# Gantry-mounted welding robot cell

**Who and why**
- Makers of dump trucks weld front frames by hand and wait for the crane at every turn. They want a cell that welds a frame in one clamping.

**The work**
- Tack-welded frame: 3.6 × 2.05 × 0.85 m, 1,600 kg. It sweeps 1.04 m about its long centre line.
- One end: two coaxial 61 mm bores between faces 700 ± 4 mm apart.
- Other end: two 30 mm lugs with 22 mm holes, 940 mm apart, 3,395 mm from the bores' axis. They may lie 10 mm off lengthwise and 3 mm sideways.
- Other frames: from 2.3 m long.
- Rated load with fixture: 3,000 kg, centre of mass up to 250 mm off the turning line.
- Work up to 1.5 m long is held at one end and must also tip through 90°.
- Any roll angle; half a turn within 20 s.
- Turning line adjustable from 1.2 to 1.9 m above the floor.

**Welding**
- Reach every seam with a 500 A water-cooled torch; 6 kg tool load.
- Torch mount ISO 9409-1-80-6-M8; 15 kg spools, EN ISO 544 S 300.
- Torch repeats within 0.5 mm; 15 m/min between seams.

**Site**
- Floor 14 × 7 m, arm parked; height 6.5 m; 25 t including work.
- Work arrives by crane from the front.
- 400 V three-phase, 63 A. Cabinet, welding source and outer fence stand apart.
- Two shifts in fume and spatter. ISO 10218-2 applies.

**Business**
- 20 cells a year; works cost below €400,000 each.
- We are a mid-sized machine builder with machining, sheet-metal, fabrication, printing and assembly shops, and the usual foundries, forges, moulders, heat treaters and component dealers. Our machine tools suit pieces up to about a metre; larger machining is bought at a premium. The paint booth takes 6 m.

**Design reasoning**

**1. What the frame asks for**

The rated load at its full offset needs 3,000 kg × 9.81 × 0.25 m = 7.4 kNm to turn. Short work is harder: the same 3 t hangs from one end and must also tip. That case sizes the head end. Moving masses below are estimates.

**2. A head end that can tip**

A lifting post at each end would be simplest, but neither could tip short work. I put the head lift behind the gantry beam and bring the faceplate forward on an L-shaped arm, which tilts on a slewing ring.

- The price is overhang. The work alone gives 3 t × 9.81 × 3.08 m = 91 kNm at the tilt ring; arm and plate raise this to about 150 kNm.
- The tilt ring therefore uses all 36 M16 screws in each race: 4 × 150 / (36 × 0.775 m) = 21.5 kN each. The two turning rings are the same part with 12 screws per race.
- The plate stands 0.3 m to one side of the tilt axis. A 1.5 m piece, 250 mm off the turning line, needs up to 3 t × 9.81 × √(0.45² + 0.25²) m = 15.2 kNm, and the arm's weight counteracts part of it. The drive gives 16.4 kNm.
- Each turning drive gives 11.6 kNm at 11.8°/s.

**3. Two lifts and a tailstock that slides**

- Each lift has a 63 × 20 ball screw and a 3 kW servo through 40:1. It gives 9.55 × 40 × 0.75 × 2π / 0.02 m = 90 kN. The head lift needs about 73 kN.
- Its guide blocks stand 1,520 mm apart, so about 160 kNm becomes 53 kN on each block of a pair.
- The tailstock is set only when the frame type changes, so it has no travel drive. Six M16 screws clamp it through 100 mm of slot travel into holes at 100 mm pitch. The faceplates stand 3.15 to 5.05 m apart.

**4. A boom, so the crane can get in**

A portal with a second beam in front would be stiffer, but it would lie across the crane's path. One beam behind the work carries a cantilever boom, which drives aside for loading.

- With the slide right out, 850 kg at 2.88 m and 730 kg at 1.9 m give 38 kNm. Over 580 mm between the rails, that pulls 65 kN off the upper one. Long roller blocks with C0 276 kN go there, one close to each side of the boom's root.
- The boom is a 300 × 450 mm welded box with a 25 mm rail face. Its end load bends it about 0.6 mm.
- The beam is a closed box because the boom twists it: 41 kNm / (2 × 0.193 m² × 10 mm) = 11 MPa in the thin walls. An open section would have no such closed path for the torque.

**5. Splices over the columns**

The beam is 9.64 m long and the booth takes 6 m. I split its box into lengths of 1.06, 5.31 and 3.27 m. Both splices stand on saddles bolted to the modules on each side, so no joint lies in the free span. With the carriage at the right end, about 70 kNm pulls the top row apart: 126 kN over four M20 screws, 31 kN each.

**6. Straight guides without a long mill**

Milling rail seats on welded modules means bought-in large machining. Instead, rails, racks, blocks and slewing rings sit on 3 mm of steel-filled epoxy, cast against aligned masters after welding. Their holes are drilled after welding too. This choice follows the cost target.

**7. Linear drives**

X, Y and Z share module 4 racks, 20-tooth pinions and 40:1 gearboxes. At 3,000 rpm they run 18.8 m/min.

- X and Y give 4.3 kN. For X, with about 2 t moving, that is 2 m/s².
- Z has the 3 kW motor and 8.6 kN. Allowing 600 kg for slide, arm and lines, it must hold 5.9 kN.
- Each gearbox is shifted to 0.04 mm of mesh play, then dowelled, to keep the torch's repeatability.
- Travels are 7.54, 1.80 and 1.08 m.

**8. An arm that hangs and swings**

A six-axis arm hangs from a jib that swivels about the slide's centre and holds A1 380 mm off it. The swivel can place the arm's foot on either side without moving the gantry. The wrist centre reaches 1.71 m from A1.

| Axis | Needs, 6 kg at the wire tip | Rated |
|---|---|---|
| A2, arm level | 485 Nm | 627 Nm |
| A3 | 147 Nm | 285 Nm |
| A4 | 28 Nm | 42 Nm |
| A5 | 25 Nm | 33 Nm |
| A6 | 6 × 9.81 × 0.115 m = 6.8 Nm | 11.6 Nm |

Swivel and A1 turn about vertical axes and need not hold the arm's weight; they give 757 and 315 Nm. Cycloidal reducers with their own main bearings serve swivel to A3. Light strain-wave gears serve the wrist.

**9. Hose, wire and return current**

- A hose led past the outside of A6 would wind round the torch and catch the frame. The A6 shaft has a 50 mm bore, lined to 46 mm, for the 30 mm hose package.
- Feeder and spool ride on the jib, on a console outside A1's sweep. The feed unit stands on 20 mm of phenolic laminate.
- Welding current must not return through the slewing rings' races. Each faceplate has a copper slip ring and a 600 A brush on an insulator.
- Three energy chains serve X, Y and Z. Hoses and welding cable pass the swivel in loops long enough for half a turn each way.

**10. Processes for 20 cells a year**

- **Structure:** S235 plate, cut and welded. Iron castings would need large patterns and large machining.
- **Jib, shoulder, upper arm, forearm, wrist arm:** A356, sand-cast round one core each, then milled at the seats. Die-casting tools would not pay back. Walls need draft, and seats must be open to the cutter.
- **Forearm cap, belt cover, feeder hood and spool case:** PA12 sintered from powder, with no mould.
- **Pinions:** 16MnCr5, hobbed, case-hardened and ground in the bore. Racks are induction-hardened C45.
- **Faceplates:** 1,500 mm across, flame-cut and ground to 49 mm, beyond our lathes.
- **Bought:** 15 servos with brakes and absolute encoders (safety-rated from 750 W up), reducers, rails, ball screws, slewing rings, chains, bellows, torch and feeder.

**11. Order of assembly**

1. Level the columns on jack screws, anchor and grout them; add saddles and beam.
2. Cast the resin beds; fit rails, racks and blocks.
3. Add the X carriage with its boom, the cross carriage and the Z slide. Set and dowel each drive; fit bellows and chains.
4. Build the arm from the swivel outward, then fit the feeder.
5. Erect the head lift, then its tilt ring, L-arm and faceplate; then the bed and the tailstock with its faceplate.
6. Fit lines and fixtures; crane in the frame; zero the axes.

For service, bellows peel off on hook-and-loop tape. A pump greases the gantry blocks; each lift has a grease distributor.

**12. Check against the brief**

- **Frame interfaces:** met. A 60 mm pin enters the bores, shim rings of 6 to 14 mm take up the gap, and the clamp nuts shift to meet the lugs.
- **Frames from 2.3 m:** met on plate spacing; with 1.22 m for fixtures they need 3.52 m between plates.
- **3,000 kg, 250 mm off line:** met on drive torque and lift force; structure to be load-tested.
- **Tipping 90°:** met; range 180°.
- **Roll and half turn:** met; any angle, about 15 s plus ramps, for which the 20 s leave over 4 s.
- **Turning line 1.2 to 1.9 m:** met, 1.075 to 2.125 m. Below about 1.14 m this frame would strike the bed cover if rolled fully, so the controller holds both lifts at 1.2 m or higher while a frame joins them.
- **Every seam:** to be tested frame by frame.
- **500 A torch, 6 kg:** tool load met on joint torque; welding duty to be tested.
- **Torch mount and spool:** met; six M8 threads on an 80 mm circle, and a 50 mm axle for the spool's bore of at least 50.5 mm.
- **Repeat within 0.5 mm:** to be tested.
- **15 m/min:** met on all three slides, 18.8 m/min.
- **Floor and height:** met, 12.2 × 6.3 m and 5.47 m, with the chain loop and slide at their travel ends.
- **25 t:** estimated at 19 t, perhaps 21 t; to be weighed.
- **Crane access:** met with the boom aside; at the left end of X, boom and tray stand 1.3 m clear of the frame.
- **Supply:** motors total 26 kW; 63 A gives 44 kVA. Met on rated power, without the welding source; simultaneous peaks to be tested.
- **6 m booth:** met; the longest beam module is 5.31 m.
- **Two shifts, fume and spatter:** to be tested; the life of guides, lift screws and gears has to be calculated.
- **ISO 10218-2:** not yet met, since the tilt stops and the comparison of the paired drives are missing; the rest to be tested.
- **€400,000:** not costed; bought parts and shop hours must be priced before release. Resin beds, cut plate, shared drives and mould-free covers serve it.

Weak spots: Only the gantry slides and the lifts have hard stops; the swivel, the arm, tilt and both turns rely on their encoders. Tilt must get a hard stop at each end, sized for the load plus the drive's peak torque. At twice its rated torque the motor gives 2 × 9.55 × 400 × 166 / 24 × 0.8 Nm = 42.3 kNm; with 15.2 kNm of load that makes 57.5 kNm, or 91 kN at 0.635 m from the tilt axis. Buffer, post and the carriage plate behind them have to be worked out for that. For swivel and A1 to A3, a safety controller in the cabinet reads the safety-rated encoders and cuts torque at position limits. These are set short of the ends by the stopping travel, which is to be measured. Both lifts and both turns must move in step while a frame joins them. A safety-rated comparison of each pair must cut torque and drop all four brakes before pin or lugs give way; the offset it may allow has to be worked out. Y must draw back before the arm passes the tailstock, so the controller must block X there until it has. The A6 mesh can come out tight, so its gearhead is pushed outward before it is screwed down.

The model below still lacks the tilt stops and the comparison of the paired drives. No cell may be released until both are in, and until they, the position limits of swivel and arm, the block on X at the tailstock and the 1.2 m floor for the lifts are all proven.

design.py (build123d, millimetres) builds the pieces and their assembly, and ends with product, the parts list, where each made piece names the folder of its shop programs. Its other words: bodies: what moves as one, the first standing still; joins: how the copies of a body hold; joints: a tree, each at 0 in the pose drawn; stops: copies that meet at the end of a range; couples: gears, screws, belts and cables; cables: drawn only; order: each copy with the way it comes from, and how far; show: about six seconds of the product at work; stands: false if it is held, hung or bolted down; mounted: what a wall, door or bench holds; slings: cloth or cord fast to two bodies; carries: the load of its use; yearly: how many are made in a year; spec: the ratings, loads, sizes and flows of such a product; drives: what moves each axis; tools: tool points with their payload; tolerances: datums, sizes and fits that matter, by piece. Part 1 of 6:

FILE: design.py
"""Arc-welding cell: a six-axis hollow-wrist arm on a swivel jib hangs from a three-axis cantilever gantry
over a truck frame that turns between a lifting L-positioner and a lifting tailstock."""

import math
from bisect import bisect
from collections import defaultdict
from contextlib import contextmanager
from functools import cache, partial
from itertools import accumulate
from types import SimpleNamespace as Sizes

from build123d import *


X, Y, Z = Vector(1, 0, 0), Vector(0, 1, 0), Vector(0, 0, 1)
BOTH, CENTRE, CUT = (-1, 1), [(0, 0)], Mode.SUBTRACT


def circle(pcd, count, start=0, at=(0, 0)):
    turns = [math.radians(start + 360 * k / count) for k in range(count)]
    return [(at[0] + pcd / 2 * math.cos(a), at[1] + pcd / 2 * math.sin(a)) for a in turns]


def grid(xs, ys):
    return [(x, y) for x in xs for y in ys]


def row(first, pitch, count):
    return [first + k * pitch for k in range(count)]


def shift(points, at):
    return [(x + at[0], y + at[1]) for x, y in points]


def about(middle, half):
    return middle - half, middle + half


def belt_span(length):
    """The centre distance at which a timing belt of this length is taut."""
    straight, step = length - BELT.pitch * (BELT.small + BELT.large) / 2, BELT.pitch * (BELT.large - BELT.small) / math.pi
    return round((straight + math.sqrt(straight ** 2 - 2 * step ** 2)) / 4, 1)


# Standard parts
PITCH = {3: 0.5, 4: 0.7, 5: 0.8, 6: 1, 8: 1.25, 10: 1.5, 12: 1.75, 16: 2, 20: 2.5, 24: 3}
CLEAR = {3: 3.4, 4: 4.5, 5: 5.5, 6: 6.6, 8: 9, 10: 11, 12: 13.5, 16: 17.5, 20: 22, 24: 25}
HEAD = {3: 5.5, 4: 7, 5: 8.5, 6: 10, 8: 13, 10: 16, 12: 18, 16: 24, 20: 30}
KEY = {8: (2, 1), 10: (3, 1.4), 12: (4, 1.8), 16: (5, 2.3), 22: (6, 2.8), 24: (8, 3.3), 32: (6, 1.8), 40: (12, 3.3), 52: (10, 2.4),
       65: (18, 4.4), 70: (12, 2.4)}  # DIN 6885 width and hub depth; flat keys on the hollow shafts
TIGHT, SNUG, PLAY = 0.04, 0.012, 0.1  # press fit, k6 seat of motor shafts and bearings, and running play, on the diameter
SLIP, REAMED = 0.02, 0.005  # off a g6 shaft that slides in; on a dowel's H7 hole
SUNK_HEAD = {6: 13.44, 16: 33.6}  # ISO 10642
WASHER = {5: (5.3, 10, 1), 10: (10.5, 20, 2), 16: (17, 30, 3), 20: (21, 37, 3)}  # ISO 7089
MARK = Sizes(d=3.5, depth=3)  # zero marks: a two-pin gauge enters the holes of both links when their joint is at zero

# After welding, the seats of rails, racks, blocks and slewing rings are cast in steel-filled epoxy against laser-aligned masters,
# 1 to 5 thick and flat to 0.05, since no mill takes the weldments
RESIN = Sizes(t=3, land=7, shoulder=4, density=0.0018)
GROUT, ANCHOR_HOLE, JACK = 15, 40, 60  # feet are shifted on their anchors, levelled on M20 jack screws and grouted

# Size 45 profile rail and its flange block (ISO 12090)
RAIL = Sizes(w=45, h=38, seat=21, pitch=105)
BLOCK = Sizes(length=140, w=120, h=60, flange=20, holes=grid((-40, 40), (-50, 50)))
ROLLER_BLOCK = 172  # the long block's length
GUIDE_HEIGHT = BLOCK.h + 2 * RESIN.t
CLOTH = 1.5
RAIL_COVER = Sizes(w=104, h=76, hem=8, fold=26, pitch=44, collar=0)  # fold: the cloth in half a pleat; pitch: of pleats that are fully drawn out
BUFFER = Sizes(d=90, long=160, short=100, stud=16, post=20, height=65)
TOP_BUFFER = Sizes(d=63, length=63, notch=42, tongue=35)  # ends the Z slide's rise in a notch of its carrier, which its tongue enters too
RACK = Sizes(module=4, teeth=152, w=40, back=36, pinion=20, holes=grid(row(100, 190, 10), [-22]))
RACK_LENGTH, PINION_R = RACK.teeth * RACK.module * math.pi, RACK.module * RACK.pinion / 2
DRIVE_PLATE, RAIL_PLATE = 30, 25

# Servo motors with the usual square flanges: square, spigot, bolt circle, shaft, and the lengths of stator, brake and encoder
SERVO_100 = Sizes(watts=100, nm=0.32, top=6000, a=40, spigot=(30, 2.5), pcd=46, screw=4, flange=5, shaft=(8, 20), parts=(48, 24, 18), grams=600)
SERVO_200 = Sizes(watts=200, nm=0.64, top=5000, a=60, spigot=(50, 3), pcd=70, screw=5, flange=6, shaft=(10, 28), parts=(44, 22, 18), grams=1100)
SERVO_750 = Sizes(watts=750, nm=2.39, top=5000, a=80, spigot=(70, 3), pcd=90, screw=6, flange=8, shaft=(16, 38), parts=(88, 34, 24), grams=3000)
SERVO_1500 = Sizes(watts=1500, nm=4.78, top=4000, a=130, spigot=(110, 5), pcd=145, screw=8, flange=12, shaft=(22, 55), parts=(110, 45, 35), grams=8000)
SERVO_3000 = Sizes(watts=3000, nm=9.55, top=4000, a=130, spigot=(110, 5), pcd=145, screw=8, flange=12, shaft=(22, 55), parts=(180, 45, 35), grams=13000)

# Planetary gearboxes
SLIDE_GEAR = Sizes(name="Slide", ratio=40, nm=450, flange=206, holes=circle(180, 4), screw=10, screw_length=40, pins=circle(180, 2, 20), pin=10,
                   spigot=110, d=140, length=150, shaft=(40, 51, 89), grams=16000)
TURN_GEAR = Sizes(name="Turn", ratio=220, nm=2500, flange=270, holes=circle(240, 6, 30), screw=12, screw_length=45, pins=circle(236, 2, 60), pin=16,
                  spigot=170, d=190, length=220, shaft=(65, 40, 122), grams=45000)
TILT_GEAR = Sizes(**{**vars(TURN_GEAR), "name": "Tilt", "ratio": 400})
LIFT_GEAR = Sizes(ratio=40, flange=206, pcd=180, axis=85, length=280, grams=30000)

# Reducers of the arm: rated torque, flange, spigot and output diameters, flange thickness, spigot length, height of the output face
SWIVEL_UNIT = Sizes(name="Swivel", kind="hollow cycloidal", ratio=55, nm=980, d=250, spigot=200, out=176, t=24, back=14, h=58,
                    case=(226, 8, 10), face=(140, 6, 12), sleeve=70, bore=54, stub=36, grams=19500)
A1_UNIT = Sizes(name="A1", kind="hollow cycloidal", ratio=55, nm=330, d=196, spigot=156, out=136, t=20, back=12, h=52,
                case=(177, 8, 8), face=(108, 6, 10), sleeve=52, bore=42, stub=32, grams=9000)
A2_UNIT = Sizes(name="A2", kind="cycloidal", ratio=164, nm=784, d=190, spigot=156, out=136, t=24, back=14, h=58,
                case=(174, 8, 8), face=(108, 6, 10), sleeve=40, bore=0, stub=260, grams=9800)
A3_UNIT = Sizes(name="A3", kind="cycloidal", ratio=149, nm=412, d=160, spigot=130, out=116, t=20, back=12, h=52,
                case=(146, 8, 6), face=(92, 6, 10), sleeve=32, bore=0, stub=20, grams=6300)
A4_UNIT = Sizes(name="A4", kind="hollow strain wave", ratio=50, nm=51, d=110, spigot=90, out=76, t=12, back=8, h=40,
                case=(101, 6, 4), face=(62, 6, 5), sleeve=42, bore=24, stub=30, grams=1700)
A5_UNIT = Sizes(name="A5", kind="strain wave", ratio=50, nm=33, d=93, spigot=72, out=56, t=8, back=6, h=28,
                case=(82, 6, 4), face=(42, 6, 5), sleeve=20, bore=0, stub=82, grams=900)
A5_STEPS = (17, 55), (12, 67)  # its input's journal and pulley seat: diameter, and where it starts behind the flange
SWIVEL_SPUR = Sizes(module=2, wheel=90, pinion=25, w=18, motor=72, tube=50, seal=58)  # motor: its flange behind the reducer's
A1_SPUR = Sizes(module=2, wheel=60, pinion=20, w=16, motor=54, tube=40, seal=47)
CABLE_TUBE = Sizes(length=110, wall=2, seal=4)  # with its lip seal it keeps the grease from the cables
PIN_SLOT = 0.5  # the room that a dowel has each way along its slot in a reducer's output
HUB_LENGTH, HUB_WALL = 14, 8  # of the pinions on the motors
A6_SPUR = Sizes(module=1, wheel=74, pinion=64, w=10, head=80, nm=10)
BELT = Sizes(pitch=5, small=16, large=32, w=9, t=2.4, pulley=14, a4=255, a5=620, port=54, take_up=1.5, bar=5)  # HTD 5M; each motor slides in slots to tension its belt

# Gantry columns and beam
COLUMN = Sizes(x=(-3690, 1640), back=3600, foot=30, taper=2920, neck=3125, head=3205, wall=10, wide=(350, 205), deep=(1080, 460))
COLUMN_HEAD, COLUMN_BOLTS = (-260, -515, 260, 55), grid((-232, 232), (-420, -230, -40))
PLUG_BOX = Sizes(z=600, half=160, deep=120, holes=grid((-180, 180), (-120, 120)))  # behind the right column
WELD_BOX = Sizes(at=(110, 1000), half=100, deep=110, holes=grid((-115, 115), (-70, 70)))  # above it
MEDIA = Sizes(at=(-270, 250), t=35, reach=45, ports=row(-22, 22, 3), holes=grid((-42, 42), [0]))  # below both, so that no leak reaches them
COLUMN_ANCHORS, COLUMN_JACKS, FOOT_TOP = grid((-395, 395), row(-1110, 380, 4)), grid((-395, 395), (-1030, -50)), GROUT + COLUMN.foot
BEAM = Sizes(end=4820, splices=(-3760, 1550), face=2300, back=2700, low=3340, high=3860, edges=(3265, 3935), rails=(3310, 3890),
             floor=20, wall=10, flange=20, guide=600, rack=3644, buffers=(3430, 3770), pockets=(-2985, 3405), packs=(0, 2000))
SADDLE = Sizes(pad=25, top=20, nose=-1270, ribs=(-260, -70, 50, 240), bolts=grid((-170, 170), (-1190, -945)), tongue=-1150,
               cheeks=(-250, 250), upright=25, rear_bolts=grid((-42, 42), (90, 460)))
SPLICE_BOLTS, SPLICE_PINS = grid(row(2375, 120, 4), [3897]) + grid([2735], row(3387, 170, 3)), [(2435, 3897), (2735, 3472)]
X_TRAY = Sizes(start=-3900, length=2600, w=234, h=130, t=3, ribs=row(40, 800, 4), window=(1150, 1400), glide=(-3050, 200))
Y_TRAY = Sizes(length=2900, w=220, h=60, t=4)
Z_TRAY = Sizes(y=895, length=1400, w=176, h=60, t=3)
X_LANE = BEAM.back - X_TRAY.w / 2
X_RAIL_HOLES, X_RACKS = row(-4725, RAIL.pitch, 91), row(-2.5 * RACK_LENGTH, RACK_LENGTH, 5)

# Carriages, boom and slide
X_CAR = Sizes(left=-1200, right=540, low=3230, high=3970, drive=-400, middle=-350)
BOOM = Sizes(face=-215, back=85, low=3260, high=3710, tip=-1400, rails=(3320, 3650), rail=(-950, 1750), rack=(-325, 3525),
             wall=10, stops=(-900, 1650), flare=(385, 1620), tray=3400)
BOOM_ROOT = BEAM.face - GUIDE_HEIGHT - DRIVE_PLATE
Y_RAIL_HOLES = row(-912, RAIL.pitch, 26)
Y_CAR = Sizes(front=300, rear=1050, low=3240, high=3740, drive=930, pad=(3470, 4200), blocks=(3560, 4100), z_drive=(28, 3900))
SLIDE = Sizes(x=-665, y=620, z=3400, flange=30, top=2000, face=188, half=170, rails=(-110, 110), wall=6, stop=280)
SLIDE_SHELL = [(163, -170), (-75, -170), (-205, -50), (-205, 50), (-75, 170), (163, 170)]
Z_RAIL_HOLES, SLIDE_BOLTS = row(65, RAIL.pitch, 19), grid((-140, 140), (-140, 140))
X_CHAIN = Sizes(name="X", grams=(42000, 53000), path=[(280, 30), (4610, 30, 190), (4610, 510, 190), (2750, 92, 2000), (1300, 92, 2000), (620, 201, 600), (400, 201)], w=220, h=60, pitch=90)
Y_CHAIN = Sizes(name="Y", grams=(7000, 15000), path=[(500, 25), (-480, 25, 150), (-480, 371, 150), (820, 371)], w=160, h=50, pitch=70)
Z_CHAIN = Sizes(name="Z", grams=(8000, 7000), path=[(4050, 25), (5350, 25, 150), (5350, 400, 150), (5050, 400)], w=160, h=50, pitch=70)
COUPLINGS = Sizes(at=grid([-290], (-30, 0, 30)), z=435, t=8, ends=(335, 500))

# Arm: link lengths, and the pose in which it is parked
HOUSING = Sizes(d=324, wall=8, height=425, foot=25, head=20, drains=circle(292, 4, 45), vents=(243, 280), lug=32)
JIB = Sizes(out=380, drop=389, pad=115, studs=[(50, -115), (125, -240), (245, -215)], port=(130, -180))
SHOULDER = Sizes(out=250, r=112, front=-110, rear=144, depth=95, deck=24, ring=18)
UPPER_ARM = Sizes(length=690, depth=84, mid=42, floor=18, hubs=(112, 92), mouths=(72, 60), lids=(172, 144))
FOREARM = Sizes(offset=60, low=-110, seat=162, top=205, boss=130, plate=20, deck=12, motor=belt_span(BELT.a4), pcd=222)
WRIST = Sizes(length=560, foot=208, knuckle=60, seat=-12, rim=42, plate=6, belt=belt_span(BELT.a5), offset=104, bore=50, port=400)
HEAD_BOX = Sizes(half=26, r=44, foot=52, bearing=78, lid=10, feet=grid((-55, 55), (-12, 12)), pins=grid((-55, 55), [0]),
                 screws=[(-38, -34), (-38, 34), (37, -33), (37, 33)])
TOOL_FLANGE = Sizes(d=100, t=20, holes=circle(80, 6, 30), pin=circle(80, 1))  # ISO 9409-1-80-6-M8
TORCH = Sizes(flange=58, insulator=20, sensor=52, straight=20, radius=140, bend=45, end=25, nozzle=65, wire=15)
PILOT = 4  # depth of the recess that centres a reducer's output
POSE = Sizes(a1=35, a2=4, lean=5, a4=-40, a5=95)
FEEDER = Sizes(at=(300, -455, -345), slant=36, plate=8, insulator=20, spool=(-647, -79), post=(-470, 10), posts=100)
CONSOLE = Sizes(at=(142, -188), d=76.1, wall=4, plate=8, holes=circle(120, 4))  # holds the feeder outside the sweep of A1
BOARD = Sizes(length=80, w=50, holes=grid((-35, 35), (-20, 20)), spacer=8,
              supply=(-32, 0), valve=(24, 6), control=(11, 6), sensor=(-2, 3.5))
PLUG_BLOCK = Sizes(half=26, side=20, h=45, holes=grid((-32, 32), [0]))

# Positioner
AXIS_Z, PLATE_X, WORK_ROLL = 1225, 2400, 45
FACEPLATE = Sizes(d=1500, t=49, bore=100, inner=800, outer=circle(1120, 10, 15), adapter=930)
TILT_DISC = Sizes(d=1440, t=29)
SLIP_RING = Sizes(d=1460, bore=1310, t=5, segments=6, holes=circle(1340, 18, 10))  # on the faceplate's back
RING = Sizes(module=6, teeth=166, pinion=24, bore=720, race=840, inner=circle(775, 36, 5), outer=circle(910, 36, 5), h=120, seat=80,
             inner_pins=circle(775, 2, 90), outer_pins=circle(910, 2, 90), slot=2)
TURN_RING = Sizes(inner=RING.inner[1::3], outer=RING.outer[1::3])  # a faceplate takes every third screw of its ring, the overhung L-arm all
RING_TOP = RESIN.t + RING.h
RING_DRIVE = RING.module * (RING.teeth + RING.pinion) / 2
LIFT = Sizes(half=560, deep=360, column=450, face=290, back=900, wall=10, rails=(-300, 300), screw=125, pad=80,
             shelf=30, down=150, up=900, lead=20, buffer=(-190, 130))
CAP_RIB, SHELF_RIB = Sizes(x=125, t=25, low=90, high=150), Sizes(t=20, h=100)  # they keep thrust bearing and nut square to the screw
LIFT_COVER = Sizes(w=2 * LIFT.half, h=LIFT.deep, hem=2, fold=42, pitch=64, collar=35)
TAIL = Sizes(name="Tail", foot=355, top=2875, at=Location((PLATE_X + FACEPLATE.t + RING_TOP, 0, 0), (0, 0, -90)), screws=23)
HEADSTOCK = Sizes(name="Head", foot=FOOT_TOP, top=3095, at=Location((-2100, 3140, 0)), screws=28)
L_ARM = Sizes(front=-PLATE_X - FACEPLATE.t - RING_TOP, back=-2750, half=445, nose=(-650, 190), corner=-450, bend=1100, root=2955, flare=-1650, wall=12)
HITCH = Sizes(x=-1650, low=-380, high=320, boss=70, pin=60, lead=(8, 25), sleeve=101.6, shim=10)
FLOOR_COVER = Sizes(x=1060, y=3030, length=1600)
SCREEN = Sizes(x=-5400, y=2650, pitch=1060, height=2600, post=60, anchors=grid((-70, 70), [0]))

STEEL, C45, GEAR_STEEL, SHAFT_STEEL = "mild steel S235", "steel C45", "case-hardening steel 16MnCr5", "alloy steel 42CrMo4"
ALU, ALU_SHEET, ALU_CAST = "aluminium 6061-T6", "aluminium 5052-H32", "aluminium A356"
COPPER, PHENOLIC, ACETAL = "copper", "phenolic laminate", "acetal (POM)"
WHITE, CREAM, RED, BLACK, GREY, BROWN = (f"{c} paint" for c in ("#e4e3de", "#d8d0ba", "#d2232a", "#1d1e21", "#9a9b98", "#76583f"))


# ---------------------------------------------------------------- Sketches and features

def poly(*points):
    """An outline through points (x, y), or (x, y, corner radius)."""
    area = sum(a[0] * b[1] - a[1] * b[0] for a, b in zip(points, points[1:] + points[:1]))
    with BuildSketch() as s:
        Polygon(*[p[:2] for p in (points if area > 0 else points[::-1])], align=None)
        for x, y, radius in (p for p in points if len(p) > 2 and p[2]):
            fillet(s.vertices().sort_by_distance((x, y, 0))[0], radius)
    return s.sketch


def rect(x0, y0, x1, y1, r=0):
    return poly((x0, y0, r), (x1, y0, r), (x1, y1, r), (x0, y1, r))


def mirrored(*points):
    """An outline that is symmetric about the x axis, from its upper half."""
    return poly(*points, *[(p[0], -p[1], *p[2:]) for p in points[::-1] if p[1]])


def disc(d, at=(0, 0)):
    with BuildSketch() as s:
        with Locations(at):
            Circle(d / 2)
    return s.sketch


def egg(r0, r1, span, start=0):
    """Two circles on the x axis and the tangents between them."""
    c = (r0 - r1) / span
    a, b = (start + r0 * c, r0 * math.sqrt(1 - c * c)), (start + span + r1 * c, r1 * math.sqrt(1 - c * c))
    with BuildSketch() as s:
        with BuildLine():
            ThreePointArc(a, (start - r0, 0), (a[0], -a[1]))
            Line((a[0], -a[1]), (b[0], -b[1]))
            ThreePointArc((b[0], -b[1]), (start + span + r1, 0), b)
            Line(b, a)
        make_face()
    return s.sketch


def slots(d, points, travel, turn=0):
    """Slots that let a screw move so far each way."""
    return [Pos(*at) * Rot(0, 0, turn) * egg(d / 2, d / 2, 2 * travel, -travel) for at in points]


def backlash(module):
    """What comes off each tooth. Only the module 2 stages run ahead of a reducer; the others are last stages, and run close."""
    return {1: 0.01, 2: 0.12, 4: 0.02, 6: 0.03}[module]


def teeth(module, count):
    """A 20 degree involute wheel with a tooth on +x."""
    r, angle = module * count / 2, math.radians(20)
    base, tip, root = r * math.cos(angle), r + module, r - 1.25 * module
    low = max(base, root)

    def spot(radius, k, side):
        roll = math.acos(min(base / radius, 1))
        half = (math.pi * module / 2 - backlash(module)) / (2 * r) + math.tan(angle) - angle - math.tan(roll) + roll
        turn = 2 * math.pi * k / count + side * half
        return radius * math.cos(turn), radius * math.sin(turn)

    def root_spot(travel, k, side):
        """On the curve that the hob's rounded tip leaves at the root of a pinion's tooth."""
        s, nose, h = travel * module, 0.2 * module, 1.05 * module
        corner = (math.pi * module / 2 + backlash(module)) / 2 - h * math.tan(angle) - nose / math.cos(angle)
        x, y = s * (1 + nose / math.hypot(s, h)), r - h * (1 + nose / math.hypot(s, h))
        turn = 2 * math.pi * k / count + side * (math.pi / count - math.atan(x / y) + (s - corner) / r)
        return math.hypot(x, y) * math.cos(turn), math.hypot(x, y) * math.sin(turn)

    edges, foot = [], partial(root_spot, 0) if low > root else partial(spot, root)
    for k in range(count):
        for side in BOTH:
            edges.append(Edge.make_three_point_arc(spot(low, k, side), spot(0.6 * low + 0.4 * tip, k, side), spot(tip, k, side)))
            if low > root:
                path = [root_spot(travel, k, side) for travel in (0, 0.5, 1.1, 1.9)] + [spot(low, k, side)]
                edges += [Edge.make_three_point_arc(*path[:3]), Edge.make_three_point_arc(*path[2:])]
        edges += [Edge.make_line(spot(tip, k, -1), spot(tip, k, 1)), Edge.make_line(foot(k, 1), foot(k + 1, -1))]
    face = Face(Wire(edges))
    return face if face.normal_at().Z > 0 else -face


def slab(outline, z0, z1, on=Plane.XY, mode=Mode.ADD):
    extrude(on.offset(z0) * outline, z1 - z0, dir=on.z_dir, mode=mode)


def taper(sections, on=Plane.XY, mode=Mode.ADD):
    loft([on.offset(z) * outline for z, outline in sections], ruled=True, mode=mode)


def spin(profile, on=Plane.XY, mode=Mode.ADD):
    """Revolves a profile of points (radius, z) about the plane's normal."""
    revolve(on * (Plane.XZ * poly(*profile)), Axis(on.origin, on.z_dir), mode=mode)


def pins(d, points, z0, z1, on=Plane.XY, mode=Mode.ADD):
    with Locations(*[on.location * Pos(x, y, (z0 + z1) / 2) for x, y in points]):
        Cylinder(d / 2, abs(z1 - z0), mode=mode)


def holes(d, points, z0, z1, on=Plane.XY):
    pins(d, points, z0, z1, on, CUT)


def tap_depths(d, depth):
    """How deep tap and drill go for a thread that must take a screw to that depth."""
    return depth + 2 * PITCH[d], depth + 4 * PITCH[d]


def tapped(d, points, z0, z1, on=Plane.XY):
    """Blind threads that take a screw from z0 to z1, with the tap drill's run-on and point."""
    way, core = math.copysign(1, z1 - z0), (d - PITCH[d]) / 2
    thread, drilled = (z0 + way * depth for depth in tap_depths(d, abs(z1 - z0)))
    with BuildPart(mode=Mode.PRIVATE) as tool:
        spin([(0, z0), (d / 2, z0), (d / 2, thread), (core, thread), (core, drilled), (0, drilled + way * 0.6 * core)])
    add([on * (Pos(x, y) * tool.part) for x, y in points], mode=CUT)


def countersunk(d, points, top):
    holes(CLEAR[d], points, 0, top)
    with Locations(*[(x, y, top - SUNK_HEAD[d] / 4) for x, y in points]):
        Cone(0, SUNK_HEAD[d] / 2, SUNK_HEAD[d] / 2, mode=CUT)


def radial(r, z, angle, on=Plane.XY):
    """The plane that looks outward from a round face about that plane's normal."""
    out = on.x_dir * math.cos(math.radians(angle)) + on.y_dir * math.sin(math.radians(angle))
    return Plane(on.origin + on.z_dir * z + out * r, on.z_dir, out)


def zero_marks(piece):
    r = MARK.d / 2
    for plane in ZERO_MARKS[piece]:
        spin([(0, -MARK.depth - 0.6 * r), (r, -MARK.depth), (r, 3), (0, 3)], plane, CUT)


def keyed_bore(d, z0, z1):
    holes(d, CENTRE, z0, z1)
    slab(rect(0, -KEY[d][0] / 2, d / 2 + KEY[d][1], KEY[d][0] / 2), z0, z1, mode=CUT)


def key(d, z0, z1):
    slab(rect(d / 2 - 2, -KEY[d][0] / 2, d / 2 + KEY[d][1] - 0.2, KEY[d][0] / 2), z0, z1)


def plate(outline, t, drilled=None, windows=()):
    """Cut plate. drilled: {diameter: points}; a diameter of the metric thread series is tapped."""
    with BuildPart() as p:
        slab(outline, 0, t)
        for window in windows:
            slab(window, 0, t, mode=CUT)
        for d, points in (drilled or {}).items():
            holes(d, points, 0, t)
    return p.part


def turned(profile):
    with BuildPart() as p:
        spin(profile)
    return p.part


def pipe(d, wall, length):
    return plate(disc(d), length, {d - 2 * wall: CENTRE})


def box_tube(w, h, wall, length, r=0):
    r = r or 2 * wall
    inside = rect(wall - w / 2, wall - h / 2, w / 2 - wall, h / 2 - wall, r - wall)
    return plate(rect(-w / 2, -h / 2, w / 2, h / 2, r), length, windows=[inside])


def bend_radius(t):
    return 1.5 * t


def folded(path, t):
    """The section of a sheet folded to the left at each corner of its outside path."""
    points = [Vector(*p) for p in path]
    lefts = [Z.cross((b - a).normalized()) for a, b in zip(points, points[1:])]
    inner = [p + (m + n) * (t / (1 + m.dot(n))) for p, m, n in zip(points, lefts[:1] + lefts, lefts + lefts[-1:])]
    bent = [0 < k < len(path) - 1 for k in range(len(path))]
    return poly(*[(p.X, p.Y, (bend_radius(t) + t) * b) for p, b in zip(points, bent)],
                *[(p.X, p.Y, bend_radius(t) * b) for p, b in zip(inner, bent)][::-1])


def moved_to(plane, x):
    return Plane(plane.from_local_coords((x, 0, 0)), plane.x_dir, plane.z_dir)


def plane_of(corners):
    a, b, c = (Vector(*p) for p in corners[:3])
    return Plane(a, b - a, (b - a).cross(c - b))


def panel(corners, t):
    """A plate whose face has these corners in space; it is placed by plane_of(corners)."""
    flat = [plane_of(corners).to_local_coords(Vector(*p)) for p in corners]
    return plate(poly(*[(p.X, p.Y) for p in flat]), t)


def half_pleats(cover, longest):
    return 2 * math.ceil((longest - cover.collar) / cover.pitch)


def pleated(cover, length, longest, pack):
    """A three-sided bellows along z, open toward -y, with a flange at each end and pleats enough for its longest stretch.
    pack: where the pleats that aren't drawn out lie closed; None spreads them evenly."""
    count, w, h, hem, shut, wide = half_pleats(cover, longest), cover.w / 2, cover.h, cover.hem, 2, cover.pitch / 2
    drawn = 0 if pack is None else 2 * int((length - count * shut) / (wide - shut) / 2)
    ahead = 2 * round((pack or 0) / cover.pitch)
    steps = [wide] * ahead + [(length - cover.collar - drawn * wide) / (count - drawn)] * (count - drawn) + [wide] * (drawn - ahead)

    def frame(z, depth=0):
        a, b = w - depth, h - depth
        c, d = a - CLOTH, b - CLOTH
        return Wire.make_polygon([(x, y, z) for x, y in ((a, hem), (a, b), (-a, b), (-a, hem), (-c, hem), (-c, d), (c, d), (c, hem))])

    frames = [frame(z, math.sqrt(cover.fold ** 2 - s ** 2) * (k % 2)) for k, (z, s) in enumerate(zip(accumulate(steps), steps), 1)]
    flange = rect(-w, hem, w, h) - rect(cover.fold + 2 - w, 0, w - cover.fold - 2, h - cover.fold - 2)
    with BuildPart() as p:
        add(Solid.make_loft([frame(0), *frames] + [frame(length)] * bool(cover.collar), ruled=True), clean=False)
        for z in (0, length - CLOTH):
            extrude(Plane.XY.offset(z) * flange, CLOTH, clean=False)
    return p.part


def chain_runs(chain):
    """The paths of the run that lies in the tray and of the run that travels, each from its bracket to the link where they meet."""
    first, (x, y, r) = chain.path[:2]
    meeting = x - math.copysign(r + chain.pitch, x - first[0]), y
    return [first, meeting], [*chain.path[:0:-1], meeting]


def chain_ends(chain):
    """Where the screws of a chain's two end brackets bear."""
    return [(a[0] + math.copysign(30, a[0] - b[0]), a[1] - chain.h / 2 + 8) for a, b, *_ in chain_runs(chain)]


def chain_screws(chain, middle):
    return about(middle, chain.w / 2 - 20)


def make_chain_run(chain, travels):
    """A hollow band along a path of points (x, y, bend radius), notched at each link."""
    path, (x, y), w, h = chain_runs(chain)[travels], chain_ends(chain)[travels], chain.w, chain.h
    with BuildLine() as line:
        FilletPolyline(*[p[:2] for p in path], radius=[p[2] for p in path[1:-1]]) if travels else Line(*path)
    wire = line.wire()
    count = round(wire.length / chain.pitch)

    def band(half, notch):
        stations = [(k + f, half - notch * (f == 0 and 0 < k < count)) for k in range(count + 1) for f in ((-0.1, 0, 0.1) if notch else (0,))]
        spots = [(wire @ (s / count), Z.cross(wire % (s / count)) * r) for s, r in stations if 0 <= s <= count]
        return poly(*[tuple(p + n)[:2] for p, n in spots], *[tuple(p - n)[:2] for p, n in spots[::-1]])

    with BuildPart() as p:
        slab(band(h / 2, h / 8), 0, w)
        slab(band(0.3 * h, 0), 12, w - 12, mode=CUT)
        slab(rect(path[0][0], y - 8, path[0][0] + math.copysign(8, path[0][0] - x), y - 8 + h), 0, w)  # socket plate
        slab(rect(x - 35, y - 8, x + 35, y), 0, w)
        holes(CLEAR[8], grid([x], (20, w - 20)), -y, 8 - y, Plane.XZ)
    return p.part


# ---------------------------------------------------------------- Lofted bodies

def section(x, y0, y1, z0, z1, n, mid, slope, side):
    """The outline across X at x: y0 to y1 wide at height mid, z0 to z1 high. n: 2 an ellipse, 3 full, 6 nearly square; (above, below) if they differ. Both halves lean in from mid by slope, the draft."""
    y, half, edges = (y0 + y1) / 2, (y1 - y0) / 2, []
    for high, power in zip((z1 - mid, z0 - mid), n if isinstance(n, tuple) else (n, n)):
        if abs(high) < 1e-6:
            edges.append(Edge.make_line((x, y1, mid), (x, y0, mid)))
            continue
        lean = min(slope * abs(high), 0.6 * half)
        turns = [k * math.pi / 400 for k in range(401)]
        rise = [abs(math.sin(t)) ** (2 / power) if 0 < k < 400 else 0 for k, t in enumerate(turns)]
        fine = [Vector(x, y + (half - lean * r) * math.copysign(abs(math.cos(t)) ** (2 / power), math.cos(t)), mid + high * r) for t, r in zip(turns, rise)]
        run = [0, *accumulate((b - a).length for a, b in zip(fine, fine[1:]))]
        spots = [(bisect(run, s := run[-1] * k / 12) - 1, s) for k in range(1, 12)]
        points = [fine[0], *(fine[i] + (fine[i + 1] - fine[i]) * ((s - run[i]) / (run[i + 1] - run[i])) for i, s in spots), fine[-1]]
        ways = [Vector(0, -lean, way * high).normalized() * (run[-1] / 12) for way in (1, -1)]
        edges.append(Edge.make_spline(points, ways, parameters=list(range(13)), scale=False))
    return Wire([edges[side < 0], Edge.make_line((x, y0, mid), (x, y1, mid))] if side else edges)


def rounded(s, depth, how):
    """Rows that close the end s over depth: a "dome", a barrel about "y" or "z" (which narrows at its tip, for draft), or "flat" with an edge of that radius."""
    x, y0, y1, z0, z1, n, mid = s
    y, out = (y0 + y1) / 2, []
    for f in (0.12, 0.2, 0.3, 0.4, 0.5, 0.6, 0.7, 0.8, 0.87, 0.93, 0.97, 0.99, 1):
        fy, fz = {"dome": (f, f), "y": (1, f), "z": (f, 1 - (1 - f) ** 4 * 1.3), "flat": (1, 1)}[how]
        edge = abs(depth) * (1 - f) * (how == "flat")
        out.append((x + depth * (1 - math.sqrt(1 - f * f)), y + (y0 - y) * fy + edge, y + (y1 - y) * fy - edge, mid + (z0 - mid) * fz + edge, mid + (z1 - mid) * fz - edge, n, mid))
    return out


def even(rows):
    """Rows at even steps, on curves that pass through the given ones and never overshoot them: a loft through uneven sections bulges."""
    flat = [(*r[:5], *(r[5] if isinstance(r[5], tuple) else (r[5], r[5])), r[6]) for r in rows]
    steps = [math.hypot(b[0] - a[0], max(abs(v - u) for u, v in zip(a[1:5], b[1:5]))) for a, b in zip(flat, flat[1:])]
    rates = [[(v - u) / h for u, v in zip(a, b)] for a, b, h in zip(flat, flat[1:], steps)]
    slopes = [rates[0], *([2 * p * q / (p + q) if p * q > 0 else 0 for p, q in zip(a, b)] for a, b in zip(rates, rates[1:])), rates[-1]]
    out, count = [], min(max(round(sum(steps) / 15), 20), 40)
    for i in range(count):
        s, k = i * sum(steps) / (count - 1), 0
        while k < len(steps) - 1 and s > steps[k]:
            s, k = s - steps[k], k + 1
        t, h = s / steps[k], steps[k]
        r = [(1 + 2 * t) * (1 - t) ** 2 * a + t * (1 - t) ** 2 * h * p + t * t * (3 - 2 * t) * b + t * t * (t - 1) * h * q for a, b, p, q in zip(flat[k], flat[k + 1], slopes[k], slopes[k + 1])]
        out.append((*r[:5], (r[5], r[6]), r[7]))
    return out


def laid(rows, wall, start, end, past):
    rows = [(*r[:5], r[5] if len(r) > 5 else 2.5, r[6] if len(r) > 6 else (r[3] + r[4]) / 2) for r in rows]
    if wall:
        slope = lambda k, i: (rows[min(k + 1, len(rows) - 1)][i] - rows[max(k - 1, 0)][i]) / (rows[min(k + 1, len(rows) - 1)][0] - rows[max(k - 1, 0)][0])
        rows = [(r[0], *(r[i] + wall * math.hypot(1, slope(k, i)) * (1 if i % 2 else -1) for i in range(1, 5)), *r[5:]) for k, r in enumerate(rows)]
    for way, how in ((1, start), (-1, end)):
        first, rest = (rows[0], rows[1:]) if way > 0 else (rows[-1], rows[-2::-1])
        first = (first[0] + way * (wall if how else -past * bool(wall)), *first[1:])
        rows = ((rounded(first, way * max(how[0] - wall, 1), how[1]) if how else [first]) + rest)[::way]
    return even(rows)


def body(rows, wall=0.0, start=None, end=None, side=0, past=1.0, draft=1.5, at=Plane.XY):
    """A smooth solid along X through rows (x, y0, y1, z0, z1, n, mid); n and mid may be left off; mid = z0 (a flat bottom) is for solid bodies with square or dome ends only.
    start, end: (depth, "dome", "y", "z" or "flat") closes that end inside the first or last x, round or with an edge radius, and the next row lies further in than depth; None cuts it square and leaves it open.
    With wall: the room inside, which runs past an open end. side: 1 or -1 gives only what lies above or below mid; a room then reaches 1 past it, so that a half shell is the one less the other. at: where X, Y and Z lie."""
    rows = [(*r[:6], r[6] - side * bool(wall)) for r in laid(rows, wall, start, end, past)]
    near = [(rows[max(k - 1, 0)], rows[min(k + 1, len(rows) - 1)]) for k in range(len(rows))]
    steep = [min(math.hypot(1, max(abs(b[1] - a[1]), abs(b[2] - a[2])) / (b[0] - a[0])), 4) for a, b in near]
    return Solid.make_loft([at * section(*r, math.tan(math.radians(draft)) * s, side) for r, s in zip(rows, steep)])


# ---------------------------------------------------------------- Parts list and order of work

PIECES, MAKERS, PLACES, BODIES = {}, {}, defaultdict(list), defaultdict(list)
JOINS, ORDER, JOINTS, STOPS, COUPLES, DRIVES, FOLDING, MOUNTED, CABLES = ([] for _ in range(9))
SOCKETS, FRAMES, ZERO_MARKS = {}, {}, {}
NOW = Sizes(body="frame", frame=Location(), steps=ORDER)


def listed(entry, name):
    def enter(maker):
        maker = cache(maker)
        maker.piece = name or maker.__name__[5:].replace("_", " ").capitalize()
        folder = {} if "bought" in entry else {"folder": maker.piece.lower().replace(" ", "_")}
        PIECES[maker.piece], MAKERS[maker.piece] = {**folder, **entry}, maker
        return maker
    return enter


def made(material, finish, name=None, **more):
    return listed({"material": material, "finish": finish, **more}, name)


def bought(what, finish, grams=None, name=None, material="steel", **more):
    return listed({"bought": what, "finish": finish, **({"grams": round(grams), "material": material} if grams else {}), **more}, name)


def resin(area, name=None):
    return bought("steel-filled epoxy casting resin, for bedding guides", "#55585c plastic", area * RESIN.t * RESIN.density, name, "epoxy resin")


def grout(area):
    return bought("epoxy machine grout", "#8f8c84 plastic", area * GROUT * RESIN.density, material="epoxy")


def threads(d, points, z0, z1, on=Plane.XY, male=False, pitch=None):
    return [{"male": male, "d": d, "pitch": pitch or PITCH[d], "from": list(on.from_local_coords((x, y, z0))),
             "to": list(on.from_local_coords((x, y, z1)))} for x, y in points]


def aim(origin, z_dir, x_dir=None):
    return Plane(origin=origin, x_dir=x_dir, z_dir=z_dir).location


def facing_front(y, x=0, z=0):
    """For a plate drawn in (x, z), its thickness toward -y."""
    return aim((x, y, z), -Y, X)


def facing_right(x, y=0, z=0):
    """For a plate drawn in (y, z), its thickness toward +x."""
    return aim((x, y, z), X, Y)


OVER, BEDDED = Rot(180, 0, 0), Pos(0, 0, RESIN.t)


def point(frame, p=(0, 0, 0)):
    return [round(v, 4) for v in (frame * Pos(*p)).position]


def heading(frame, way=Z):
    return [round(v, 7) for v in (frame * Pos(*Vector(way).normalized())).position - frame.position]


@contextmanager
def on(body=None, frame=Location()):
    """What is put inside belongs to that body, and is placed in that frame."""
    before = NOW.body, NOW.frame
    NOW.body, NOW.frame = body or NOW.body, NOW.frame * frame
    yield NOW.frame
    NOW.body, NOW.frame = before


def path_out(*moves):
    return {"path": [[v * travel for v in heading(NOW.frame, way)] for way, travel in moves]}


@contextmanager
def aside(name, way, travel=400, onward=None):
    """What is put inside is built on a bench, and then goes in as one."""
    before, steps = NOW.steps, []
    move = path_out((way, travel), onward) if onward else {"from": heading(NOW.frame, way), "travel": travel}
    NOW.steps = steps
    yield
    NOW.steps = before
    before += [{"group": name, "steps": steps}, {"put": [f"@{name}"], **move}]


def lay(maker, place=Location(), body=None, **joins):
    name = maker if isinstance(maker, str) else maker.piece
    PLACES[name].append(NOW.frame * place)
    copy = f"{name}-{len(PLACES[name])}"
    BODIES[body or NOW.body].append(copy)
    JOINS.extend([copy, other, how] for how, others in joins.items() for other in ([others] if isinstance(others, str) else others))
    return copy


def step(names, way, travel=300, **more):
    NOW.steps.append({"put": list(names), "from": heading(NOW.frame, way), "travel": travel, **more})
    return names


def put(maker, place=Location(), way=None, travel=300, **joins):
    """One copy, which comes in along its own z unless another way is given."""
    return step([lay(maker, place, **joins)], heading(place) if way is None else way, travel)[0]


def pour(maker, place, hosts):
    copy = lay(maker, place, glue=hosts)
    NOW.steps.append({"put": [copy], "in_place": "poured"})
    return copy


def joint(name, kind, moves, place, span=None, **more):
    """A joint on the present body, along the z of that place."""
    frame = NOW.frame * place
    JOINTS.append({"name": name, "type": kind, "on": NOW.body, "moves": moves, "at": point(frame), "axis": heading(frame),
                   **({"range": list(span)} if span else {}), **more})


def couple(follows, drive, ratio, between, **more):
    COUPLES.append({"follows": follows, "drive": drive, "ratio": ratio, "between": list(between), **more})


def drive(name, motor, spec, ratio, efficiency, mm_a_turn=None, bears=math.inf, rpm=3000):
    """Rates an axis by its motor, or by what the gearing bears if that is less. A slide moves mm_a_turn for each turn behind the gearing."""
    rated = min(spec.nm * ratio * efficiency, bears) * (2000 * math.pi / mm_a_turn if mm_a_turn else 1)
    DRIVES.append({"joint": name, "by": motor[:2], "rated": round(rated, 1), "peak": round(2 * rated, 1),
                   "speed": round(rpm / 60 / ratio * (mm_a_turn or 360), 1), "brake": True})


def copies(name):
    return [place * MAKERS[name]() for place in PLACES[name]]


# ---------------------------------------------------------------- Fasteners

def make_screw(d, length):
    with BuildPart() as p:
        r = HEAD[d] / 2
        spin([(0, -length), (d / 2, -length), (d / 2, 0), (r, 0), (r, 0.9 * d), (r - 0.1 * d, d), (0, d)])
        slab(poly(*circle(0.92 * d, 6)), 0.45 * d, d, mode=CUT)
    return p.part


def screws(d, length, points, face=Location(), travel=0, singly=False):
    """Socket cap screws, grade 10.9 and set with threadlocker, whose heads bear on that face."""
    name = f"Screw M{d}x{length}"
    if name not in PIECES:
        bought(f"ISO4762 M{d}x{length}", "blackened steel", name=name)(partial(make_screw, d, length))
    for together in [[p] for p in points] if singly else [points]:
        step([lay(name, face * Pos(x, y)) for x, y in together], heading(face), travel or length + 2 * d)


def sunk_screw(d, length):
    with BuildPart() as p:
        r, head = d / 2, SUNK_HEAD[d] / 2
        spin([(0, -length), (r, -length), (r, r - head), (head, 0), (0, 0)])
        slab(poly(*circle(0.72 * d, 6)), -d / 3, 0, mode=CUT)
    return p.part


@bought("countersunk socket screw M16 x 70, grade 10.9", "blackened steel", 125, threads=threads(16, CENTRE, -9, -70, male=True))
def make_ring_screw():
    return sunk_screw(16, 70)


@bought("ISO10642 M6x16", "zinc steel")
def make_slip_ring_screw():
    return sunk_screw(6, 16)


@bought(f"ISO4017 M20x{JACK}", "zinc steel")
def make_jack_screw():
    with BuildPart() as p:
        pins(20, CENTRE, -JACK, 0)
        slab(poly(*circle(34.6, 6)), 0, 12.5)
    return p.part


def jack_screws(points):
    step([lay(make_jack_screw, Pos(x, y, JACK)) for x, y in points], Z, JACK + 20)


def make_dowel(d, length):
    r, lead = (d + SNUG) / 2, d / 10
    return turned([(0, 0), (r - lead, 0), (r, lead), (r, length - lead), (r - lead, length), (0, length)])


def dowels(d, length, points, face, hosts):
    """Parallel pins, driven in until their ends lie in that face."""
    name = f"Dowel {d}x{length}"
    if name not in PIECES:
        bought(f"ISO2338 {d}x{length}", "steel", name=name)(partial(make_dowel, d, length))
    for x, y in points:
        put(name, face * Pos(x, y, -length), travel=length + 2 * d, press=hosts)


@bought("ISO4026 M5x12", "blackened steel")
def make_set_screw(length=12):
    with BuildPart() as p:
        spin([(0, -length), (1.9, -length), (2.5, 0.6 - length), (2.5, 0), (0, 0)])
        slab(poly(*circle(2.9, 6)), -3, 0, mode=CUT)
    return p.part


@bought(f"ISO4026 M5x{HUB_WALL}", "blackened steel")
def make_hub_screw():
    return make_set_screw(HUB_WALL)


@bought("ISO4032 M20", "zinc steel")
def make_nut():
    return plate(poly(*circle(34.6, 6)), 18, {20: CENTRE})


def make_washer(d):
    bore, outside, t = WASHER[d]
    return plate(disc(outside), t, {bore: CENTRE})


def screws_with_washers(d, length, points, face, travel=0):
    name = bought(f"ISO7089 M{d}", "zinc steel", name=f"Washer M{d}")(partial(make_washer, d))
    for x, y in points:
        put(name, face * Pos(x, y), travel=travel or 20)
    screws(d, length, points, face * Pos(0, 0, WASHER[d][2]), travel)


@bought("ISO7040 M8", "zinc steel")
def make_stop_nut():
    with BuildPart() as p:
        slab(poly(*circle(15, 6)), 0, 6.8)
        pins(11.5, CENTRE, 6.8, 9.2)
        holes(8, CENTRE, 0, 9.2)
    return p.part


def make_anchor(d, foot):
    with BuildPart() as p:
        pins(d, CENTRE, -foot, 1.5 * d)
        pins(3 * d, CENTRE, 0, d / 4)
        slab(poly(*circle(1.73 * d, 6)), d / 4, 1.1 * d)
    return p.part


def anchors(foot, points, d=24, t=FOOT_TOP):
    name = bought(f"bonded floor anchor M{d} with large washer and nut", "zinc steel", d ** 3 / 30, f"Anchor M{d}")(partial(make_anchor, d, t))
    MOUNTED.extend([foot, *step([lay(name, Pos(x, y, t)) for x, y in points], Z, 100)])


@bought("eye bolt DIN 580 M20", "blackened steel", 450, threads=threads(20, CENTRE, 0, -30, male=True))
def make_eye_bolt(d=20, length=30, ring=(28, 8)):
    with BuildPart() as p:
        spin([(0, -length), (d / 2, -length), (d / 2, 0), (d, 0), (d, 0.3 * d), (0.7 * d, 0.65 * d), (0, 0.65 * d)])
        with Locations(facing_front(0, z=ring[0] + ring[1] + 2)):
            Torus(*ring)
    return p.part


@bought("eye bolt DIN 580 M12", "zinc steel", 180, threads=threads(12, CENTRE, 0, -20, male=True))
def make_small_eye_bolt():
    return make_eye_bolt(12, 20, (21, 6))


PORT_THREAD = threads(6, CENTRE, 0, -6, male=True)


@bought("grease nipple DIN 71412 M6", "zinc steel", 3, threads=PORT_THREAD)
def make_grease_nipple(height=10):
    with BuildPart() as p:
        spin([(1, -6), (3, -6), (3, 3), (2.2, 4), (3.25, height - 2), (2, height), (1, height)])
        slab(poly(*circle(8, 6)) - disc(2), 0, 3)
    return p.part


@bought("grease relief valve M6, 0.3 bar", "brass", 3, material="brass", threads=PORT_THREAD)
def make_grease_vent():
    return make_grease_nipple(8)


def grease_ports(inlet, outlet):
    put(make_grease_nipple, inlet.location, travel=15)
    put(make_grease_vent, outlet.location, travel=15)


def make_grommet(d, wall):
    r = d / 2
    return turned([(r - 1.5, -2), (r + 3, -2), (r + 3, 0), (r + PLAY, 0), (r + PLAY, wall), (r + 3, wall), (r + 3, wall + 2), (r - 1.5, wall + 2)])


def grommet(d, wall, place, host):
    maker = bought(f"cable grommet for a hole of {d} in a wall of {wall}", "black rubber", d * (wall + 12) / 150 + 1, f"Grommet {d}x{wall}", "rubber NBR")
    put(maker(partial(make_grommet, d, wall)), place, travel=wall + 20, press=host)


# ---------------------------------------------------------------- Servo motors

def servo_holes(spec, at=(0, 0)):
    return circle(spec.pcd, 4, 45, at)


def servo_section(spec):
    return poly(*circle((spec.a - 3) / math.cos(math.pi / 8), 8, 22.5))


def make_stator(spec):
    with BuildPart() as p:
        slab(rect(-spec.a / 2, -spec.a / 2, spec.a / 2, spec.a / 2, spec.a / 12), -spec.flange, 0)
        slab(servo_section(spec), -spec.parts[0], -spec.flange)
        pins(spec.spigot[0] - PLAY, CENTRE, 0, spec.spigot[1])
        holes(CLEAR[spec.screw], servo_holes(spec), -spec.flange, 0)
        holes(spec.a / 2 + 1, CENTRE, -spec.parts[0], -spec.flange)
        holes(spec.shaft[0] + PLAY, CENTRE, -spec.flange, spec.spigot[1])
    return p.part


def make_rotor(spec):
    (d, length), (stator, brake, _) = spec.shaft, spec.parts
    with BuildPart() as p:
        pins(d + SNUG, CENTRE, -stator - brake - 8, length)
        pins(spec.a / 2, CENTRE, PLAY - stator, -spec.flange - PLAY)  # magnets
        pins(0.65 * spec.a, CENTRE, -stator - 13, -stator - 9)  # brake disc
        pins(0.45 * spec.a, CENTRE, -stator - brake - 8, -stator - brake - 6)  # code disc
        key(d, length / 3, length - 1)
    return p.part


def make_brake(spec):
    stator, brake, _ = spec.parts
    with BuildPart() as p:
        slab(servo_section(spec), -stator - brake, -stator)
        holes(0.7 * spec.a, CENTRE, -stator - brake, -stator - 8)
        holes(spec.shaft[0] + PLAY, CENTRE, -stator - 8, -stator)
    return p.part


def socket_of(spec):
    return Plane((0.62 * spec.a, 0, spec.parts[2] / 2 - sum(spec.parts) + 1), Z, X)


def make_encoder(spec):
    rear, front, r = -sum(spec.parts), -sum(spec.parts[:2]), 0.44 * spec.a
    with BuildPart() as p:
        spin([(0, rear), (r, rear, spec.a / 20), (r, front), (0.6 * r, front), (0.6 * r, front - 10), (0, front - 10)])
        pins(0.6 * spec.parts[2], CENTRE, -0.25 * spec.a, 0, socket_of(spec))  # keyed hybrid socket
    return p.part


for spec in (SERVO_100, SERVO_200, SERVO_750, SERVO_1500, SERVO_3000):
    for maker, share in ((make_stator, 0.55), (make_rotor, 0.22), (make_brake, 0.17), (make_encoder, 0.06)):
        bought(f"AC servo motor 400 V {spec.watts} W, {spec.nm} N m at 3000 rpm, {spec.top} rpm at most, with shaft seal, 24 V brake and {'safety-rated ' if spec.watts > 200 else ''}absolute encoder",
               "steel" if maker is make_rotor else BLACK, share * spec.grams, f"Servo {spec.watts} {maker.__name__[5:]}")(partial(maker, spec))


def servo(axis, spec, place, grip, fitted=None, phase=Location(), travel=0, **joins):
    """Fits a motor with its flange at that place. fitted(rotor) puts a wheel on its shaft beforehand. Without a grip, its screws come from the front."""
    rotor = f"{axis} rotor"
    joint(rotor, "hinge", rotor, place)
    with on(frame=place) as frame:
        name = f"Servo {spec.watts}"
        motor = [lay(f"{name} stator"), lay(f"{name} rotor", phase, rotor, **joins), lay(f"{name} brake"), lay(f"{name} encoder")]
        if fitted:
            with aside(f"{axis} motor", -Z, 80):
                step(motor, -Z)
                with on(rotor):
                    motor.append(fitted(motor[1]))
        else:
            step(motor, -Z, 80)
        if grip:
            screws(spec.screw, grip, servo_holes(spec), Pos(0, 0, -spec.flange) * OVER, travel)
        SOCKETS[axis] = [NOW.body, point(frame, socket_of(spec).origin), heading(frame, -X)]
    return motor


# ---------------------------------------------------------------- Gearboxes and reducers

def motor_seat(face):
    """The square flange of a gearbox that takes a 130 mm servo, with room for the input hub."""
    slab(rect(-65, -65, 65, 65, 10), 0, 25, face)
    holes(SERVO_1500.spigot[0], CENTRE, 0, 6, face)
    holes(8, servo_holes(SERVO_1500), 0, 20, face)
    holes(44 + PLAY, CENTRE, 0, 91, face)


def make_gearbox_housing(spec):
    with BuildPart() as p:
        r, rear = spec.d / 2, -spec.length
        spin([(0, rear + 25), (r, rear + 25, 5), (r, -15), (spec.flange / 2, -15), (spec.flange / 2, 0), (spec.spigot / 2, 0), (spec.spigot / 2, 28), (0, 28)])
        motor_seat(Plane.XY.offset(rear))
        holes(spec.d - 40, CENTRE, rear + 90, -10)
        holes(spec.shaft[0] + 10 + PLAY, CENTRE, -10, 28)
        holes(CLEAR[spec.screw], spec.holes, -15, 0)
        holes(spec.pin + REAMED, spec.pins, -15, 0)
    return p.part


def make_gearbox_output(spec):
    d, shoulder, end = spec.shaft
    with BuildPart() as p:
        pins(spec.d - 42, CENTRE, 90 + PLAY - spec.length, -10 - PLAY)  # planet carrier
        holes(31, CENTRE, -spec.length, 111 - spec.length)
        pins(d + 10, CENTRE, -11, shoulder)
        pins(d + TIGHT, CENTRE, shoulder, end)
        key(d, shoulder + 2, end - 2)
    return p.part


def make_gearbox_input():
    with BuildPart() as p:
        pins(44, CENTRE, 12, 89.5)
        pins(30, CENTRE, 89, 110)  # sun wheel
        keyed_bore(SERVO_1500.shaft[0], 12, 58)
    return p.part


for spec in (SLIDE_GEAR, TURN_GEAR, TILT_GEAR):
    what = f"planetary gearbox size {spec.d}, {spec.ratio}:1, {spec.nm} N m, 3 arcmin, sealed, with clamp hub"
    bought(what, BLACK, 0.65 * spec.grams, f"{spec.name} gearbox",
           threads=threads(8, servo_holes(SERVO_1500), -spec.length, 20 - spec.length))(partial(make_gearbox_housing, spec))
    bought(what, "steel", 0.32 * spec.grams, f"{spec.name} gearbox output")(partial(make_gearbox_output, spec))
    bought(what, "steel", 700, f"{spec.name} gearbox input")(make_gearbox_input)


def pinion_drive(axis, spec, motor_spec, pinion_maker, place, seat, phase, socket=0):
    """A gearbox with its pinion, turned by phase, and its motor. Gives the pinion and the motor.
    The gearbox is shifted in its screw holes until the mesh has 0.04 of play; then its two dowel holes are reamed into the seat."""
    shaft, back = f"{axis} pinion", Pos(0, 0, -spec.length) * Rot(0, 0, socket)
    joint(shaft, "hinge", shaft, place)
    with on(frame=place):
        with aside(f"{axis} gearbox", -Z, 160, (X, 500) if spec is TILT_GEAR else None):
            name, turn = f"{spec.name} gearbox", Rot(0, 0, phase)
            housing, output, hub = step([lay(name), lay(f"{name} output", turn, shaft), lay(f"{name} input", back, f"{axis} rotor")], -Z)
            pinion = put(pinion_maker, Pos(0, 0, spec.shaft[1]) * turn, travel=100, body=shaft, press=output)
        screws(spec.screw, spec.screw_length, spec.holes, Pos(0, 0, -15) * OVER)
        dowels(spec.pin, 40, [(x, -y) for x, y in spec.pins], Pos(0, 0, -15) * OVER, [seat, housing])
        motor = servo(axis, motor_spec, back, 25, clamp=hub)
    couple(f"{axis} rotor", shaft, spec.ratio, (hub, output), unit=True)
    return pinion, motor


def case_holes(unit):
    return circle(*unit.case[:2], 180 / unit.case[1])


def face_holes(unit, at=(0, 0)):
    return circle(*unit.face[:2], 0, at)


def face_pins(unit):
    """The size and the places of the two dowels that clock a link on a reducer's output."""
    return 8 if unit.face[2] > 8 else 4, circle(unit.face[0], 2, 90)

def face_pin_holes(unit, z0, z1, on=Plane.XY):
    d, points = face_pins(unit)
    holes(d + REAMED, points, z0, z1, on)


def fix_link(unit, link, face, screw_length, travel=0, sunk=0):
    d, points = face_pins(unit)
    dowels(d, 2 * d + 10, points, face * Pos(0, 0, -sunk), link)
    screws(unit.face[2], screw_length, face_holes(unit), face, travel)


def case_ports(unit):
    """Grease inlet and outlet of the closed cycloidal reducers."""
    return [radial(unit.d / 2, unit.t / 2, angle) for angle in (0, 180) if unit.kind == "cycloidal"]


def make_reducer_case(unit):
    r, top = (unit.out + PLAY) / 2, unit.h - 10
    with BuildPart() as p:
        body_r = (unit.spigot - PLAY) / 2
        spin([(r, -unit.back), (body_r - 1, -unit.back), (body_r, 1 - unit.back), (body_r, 0), (unit.d / 2, 0), (unit.d / 2, unit.t),
              (body_r, unit.t), (body_r, top), (r + 4, top), (r + 4, top - 5), (r, top - 5), (r, unit.t), (r + 4, unit.t), (r + 4, 0), (r, 0)])
        holes(CLEAR[unit.case[2]], case_holes(unit), 0, unit.t)
        for port in case_ports(unit):
            holes(6, CENTRE, r - unit.d / 2, 0, port)
    return p.part


def make_reducer_seal(unit):
    r, top = (unit.out + PLAY) / 2, unit.h - 10
    return turned([(r + 4, top - 5), (r + 4, top), (r + 1, top), (r - PLAY, top - 4), (r + 1, top - 4), (r + 2, top - 1.5), (r + 3, top - 5)])


def make_reducer_output(unit):
    r, bore, low = (unit.out - PLAY) / 2, (unit.sleeve + PLAY) / 2, 1 - unit.back
    with BuildPart() as p:
        spin([(bore, low), (r, low), (r, PLAY), (r + 4, PLAY), (r + 4, unit.t - PLAY), (r, unit.t - PLAY), (r, unit.h - 1), (r - 1, unit.h),
              (bore, unit.h), (bore, 6), (bore + 3, 6), (bore + 3, 0), (bore, 0)])  # the collar is the main bearing
        holes(unit.face[2], face_holes(unit), unit.h - 2.5 * unit.face[2], unit.h)
        d, points = face_pins(unit)  # the rim centres the link, so its dowels lie in radial slots and only clock it
        for slot in slots(d + REAMED, points, PIN_SLOT, 90):
            slab(slot, unit.h - 14, unit.h, mode=CUT)
    return p.part


def make_reducer_input(unit, socket=None, seal=0, steps=()):
    with BuildPart() as p:
        pins(unit.sleeve + TIGHT, CENTRE, -unit.stub, unit.h - 6)
        pins(unit.sleeve + 6, CENTRE, PLAY, 6 - PLAY)
        for d, start in steps:
            slab(disc(2 * unit.sleeve) - disc(d + SNUG), -unit.stub, -start, mode=CUT)
        if socket:
            keyed_bore(socket[0], -unit.stub, socket[1] - unit.stub)
        else:
            key(steps[-1][0] if steps else unit.sleeve, 1 - unit.stub, 14 - unit.stub)
        if seal:
            holes(seal, CENTRE, -unit.stub, CABLE_TUBE.seal - unit.stub)
        if unit.bore:
            holes(unit.bore, CENTRE, -unit.stub, unit.h)
    return p.part


for unit, end in ((SWIVEL_UNIT, {"seal": SWIVEL_SPUR.seal}), (A1_UNIT, {"seal": A1_SPUR.seal}), (A2_UNIT, {"socket": SERVO_1500.shaft}),
                  (A3_UNIT, {"socket": SERVO_750.shaft}), (A4_UNIT, {"socket": (32, 20)}), (A5_UNIT, {"steps": A5_STEPS})):
    what, name = f"{unit.kind} reducer {unit.d} mm, {unit.ratio}:1, {unit.nm} N m, with main bearing and lip seal", f"{unit.name} reducer"
    bought(what, "blackened steel", 0.4 * unit.grams, f"{name} case",
           threads=[t for port in case_ports(unit) for t in threads(6, CENTRE, 0, -10, port)])(partial(make_reducer_case, unit))
    bought(what, "black rubber", unit.out / 10, f"{name} seal", "rubber NBR")(partial(make_reducer_seal, unit))
    bought(what, "steel", 0.5 * unit.grams, f"{name} output",
           threads=threads(unit.face[2], face_holes(unit), unit.h, unit.h - 2.5 * unit.face[2]))(partial(make_reducer_output, unit))
    bought(what, "steel", (0.04 if unit.bore else 0.08) * unit.grams, f"{name} input")(partial(make_reducer_input, unit, **end))
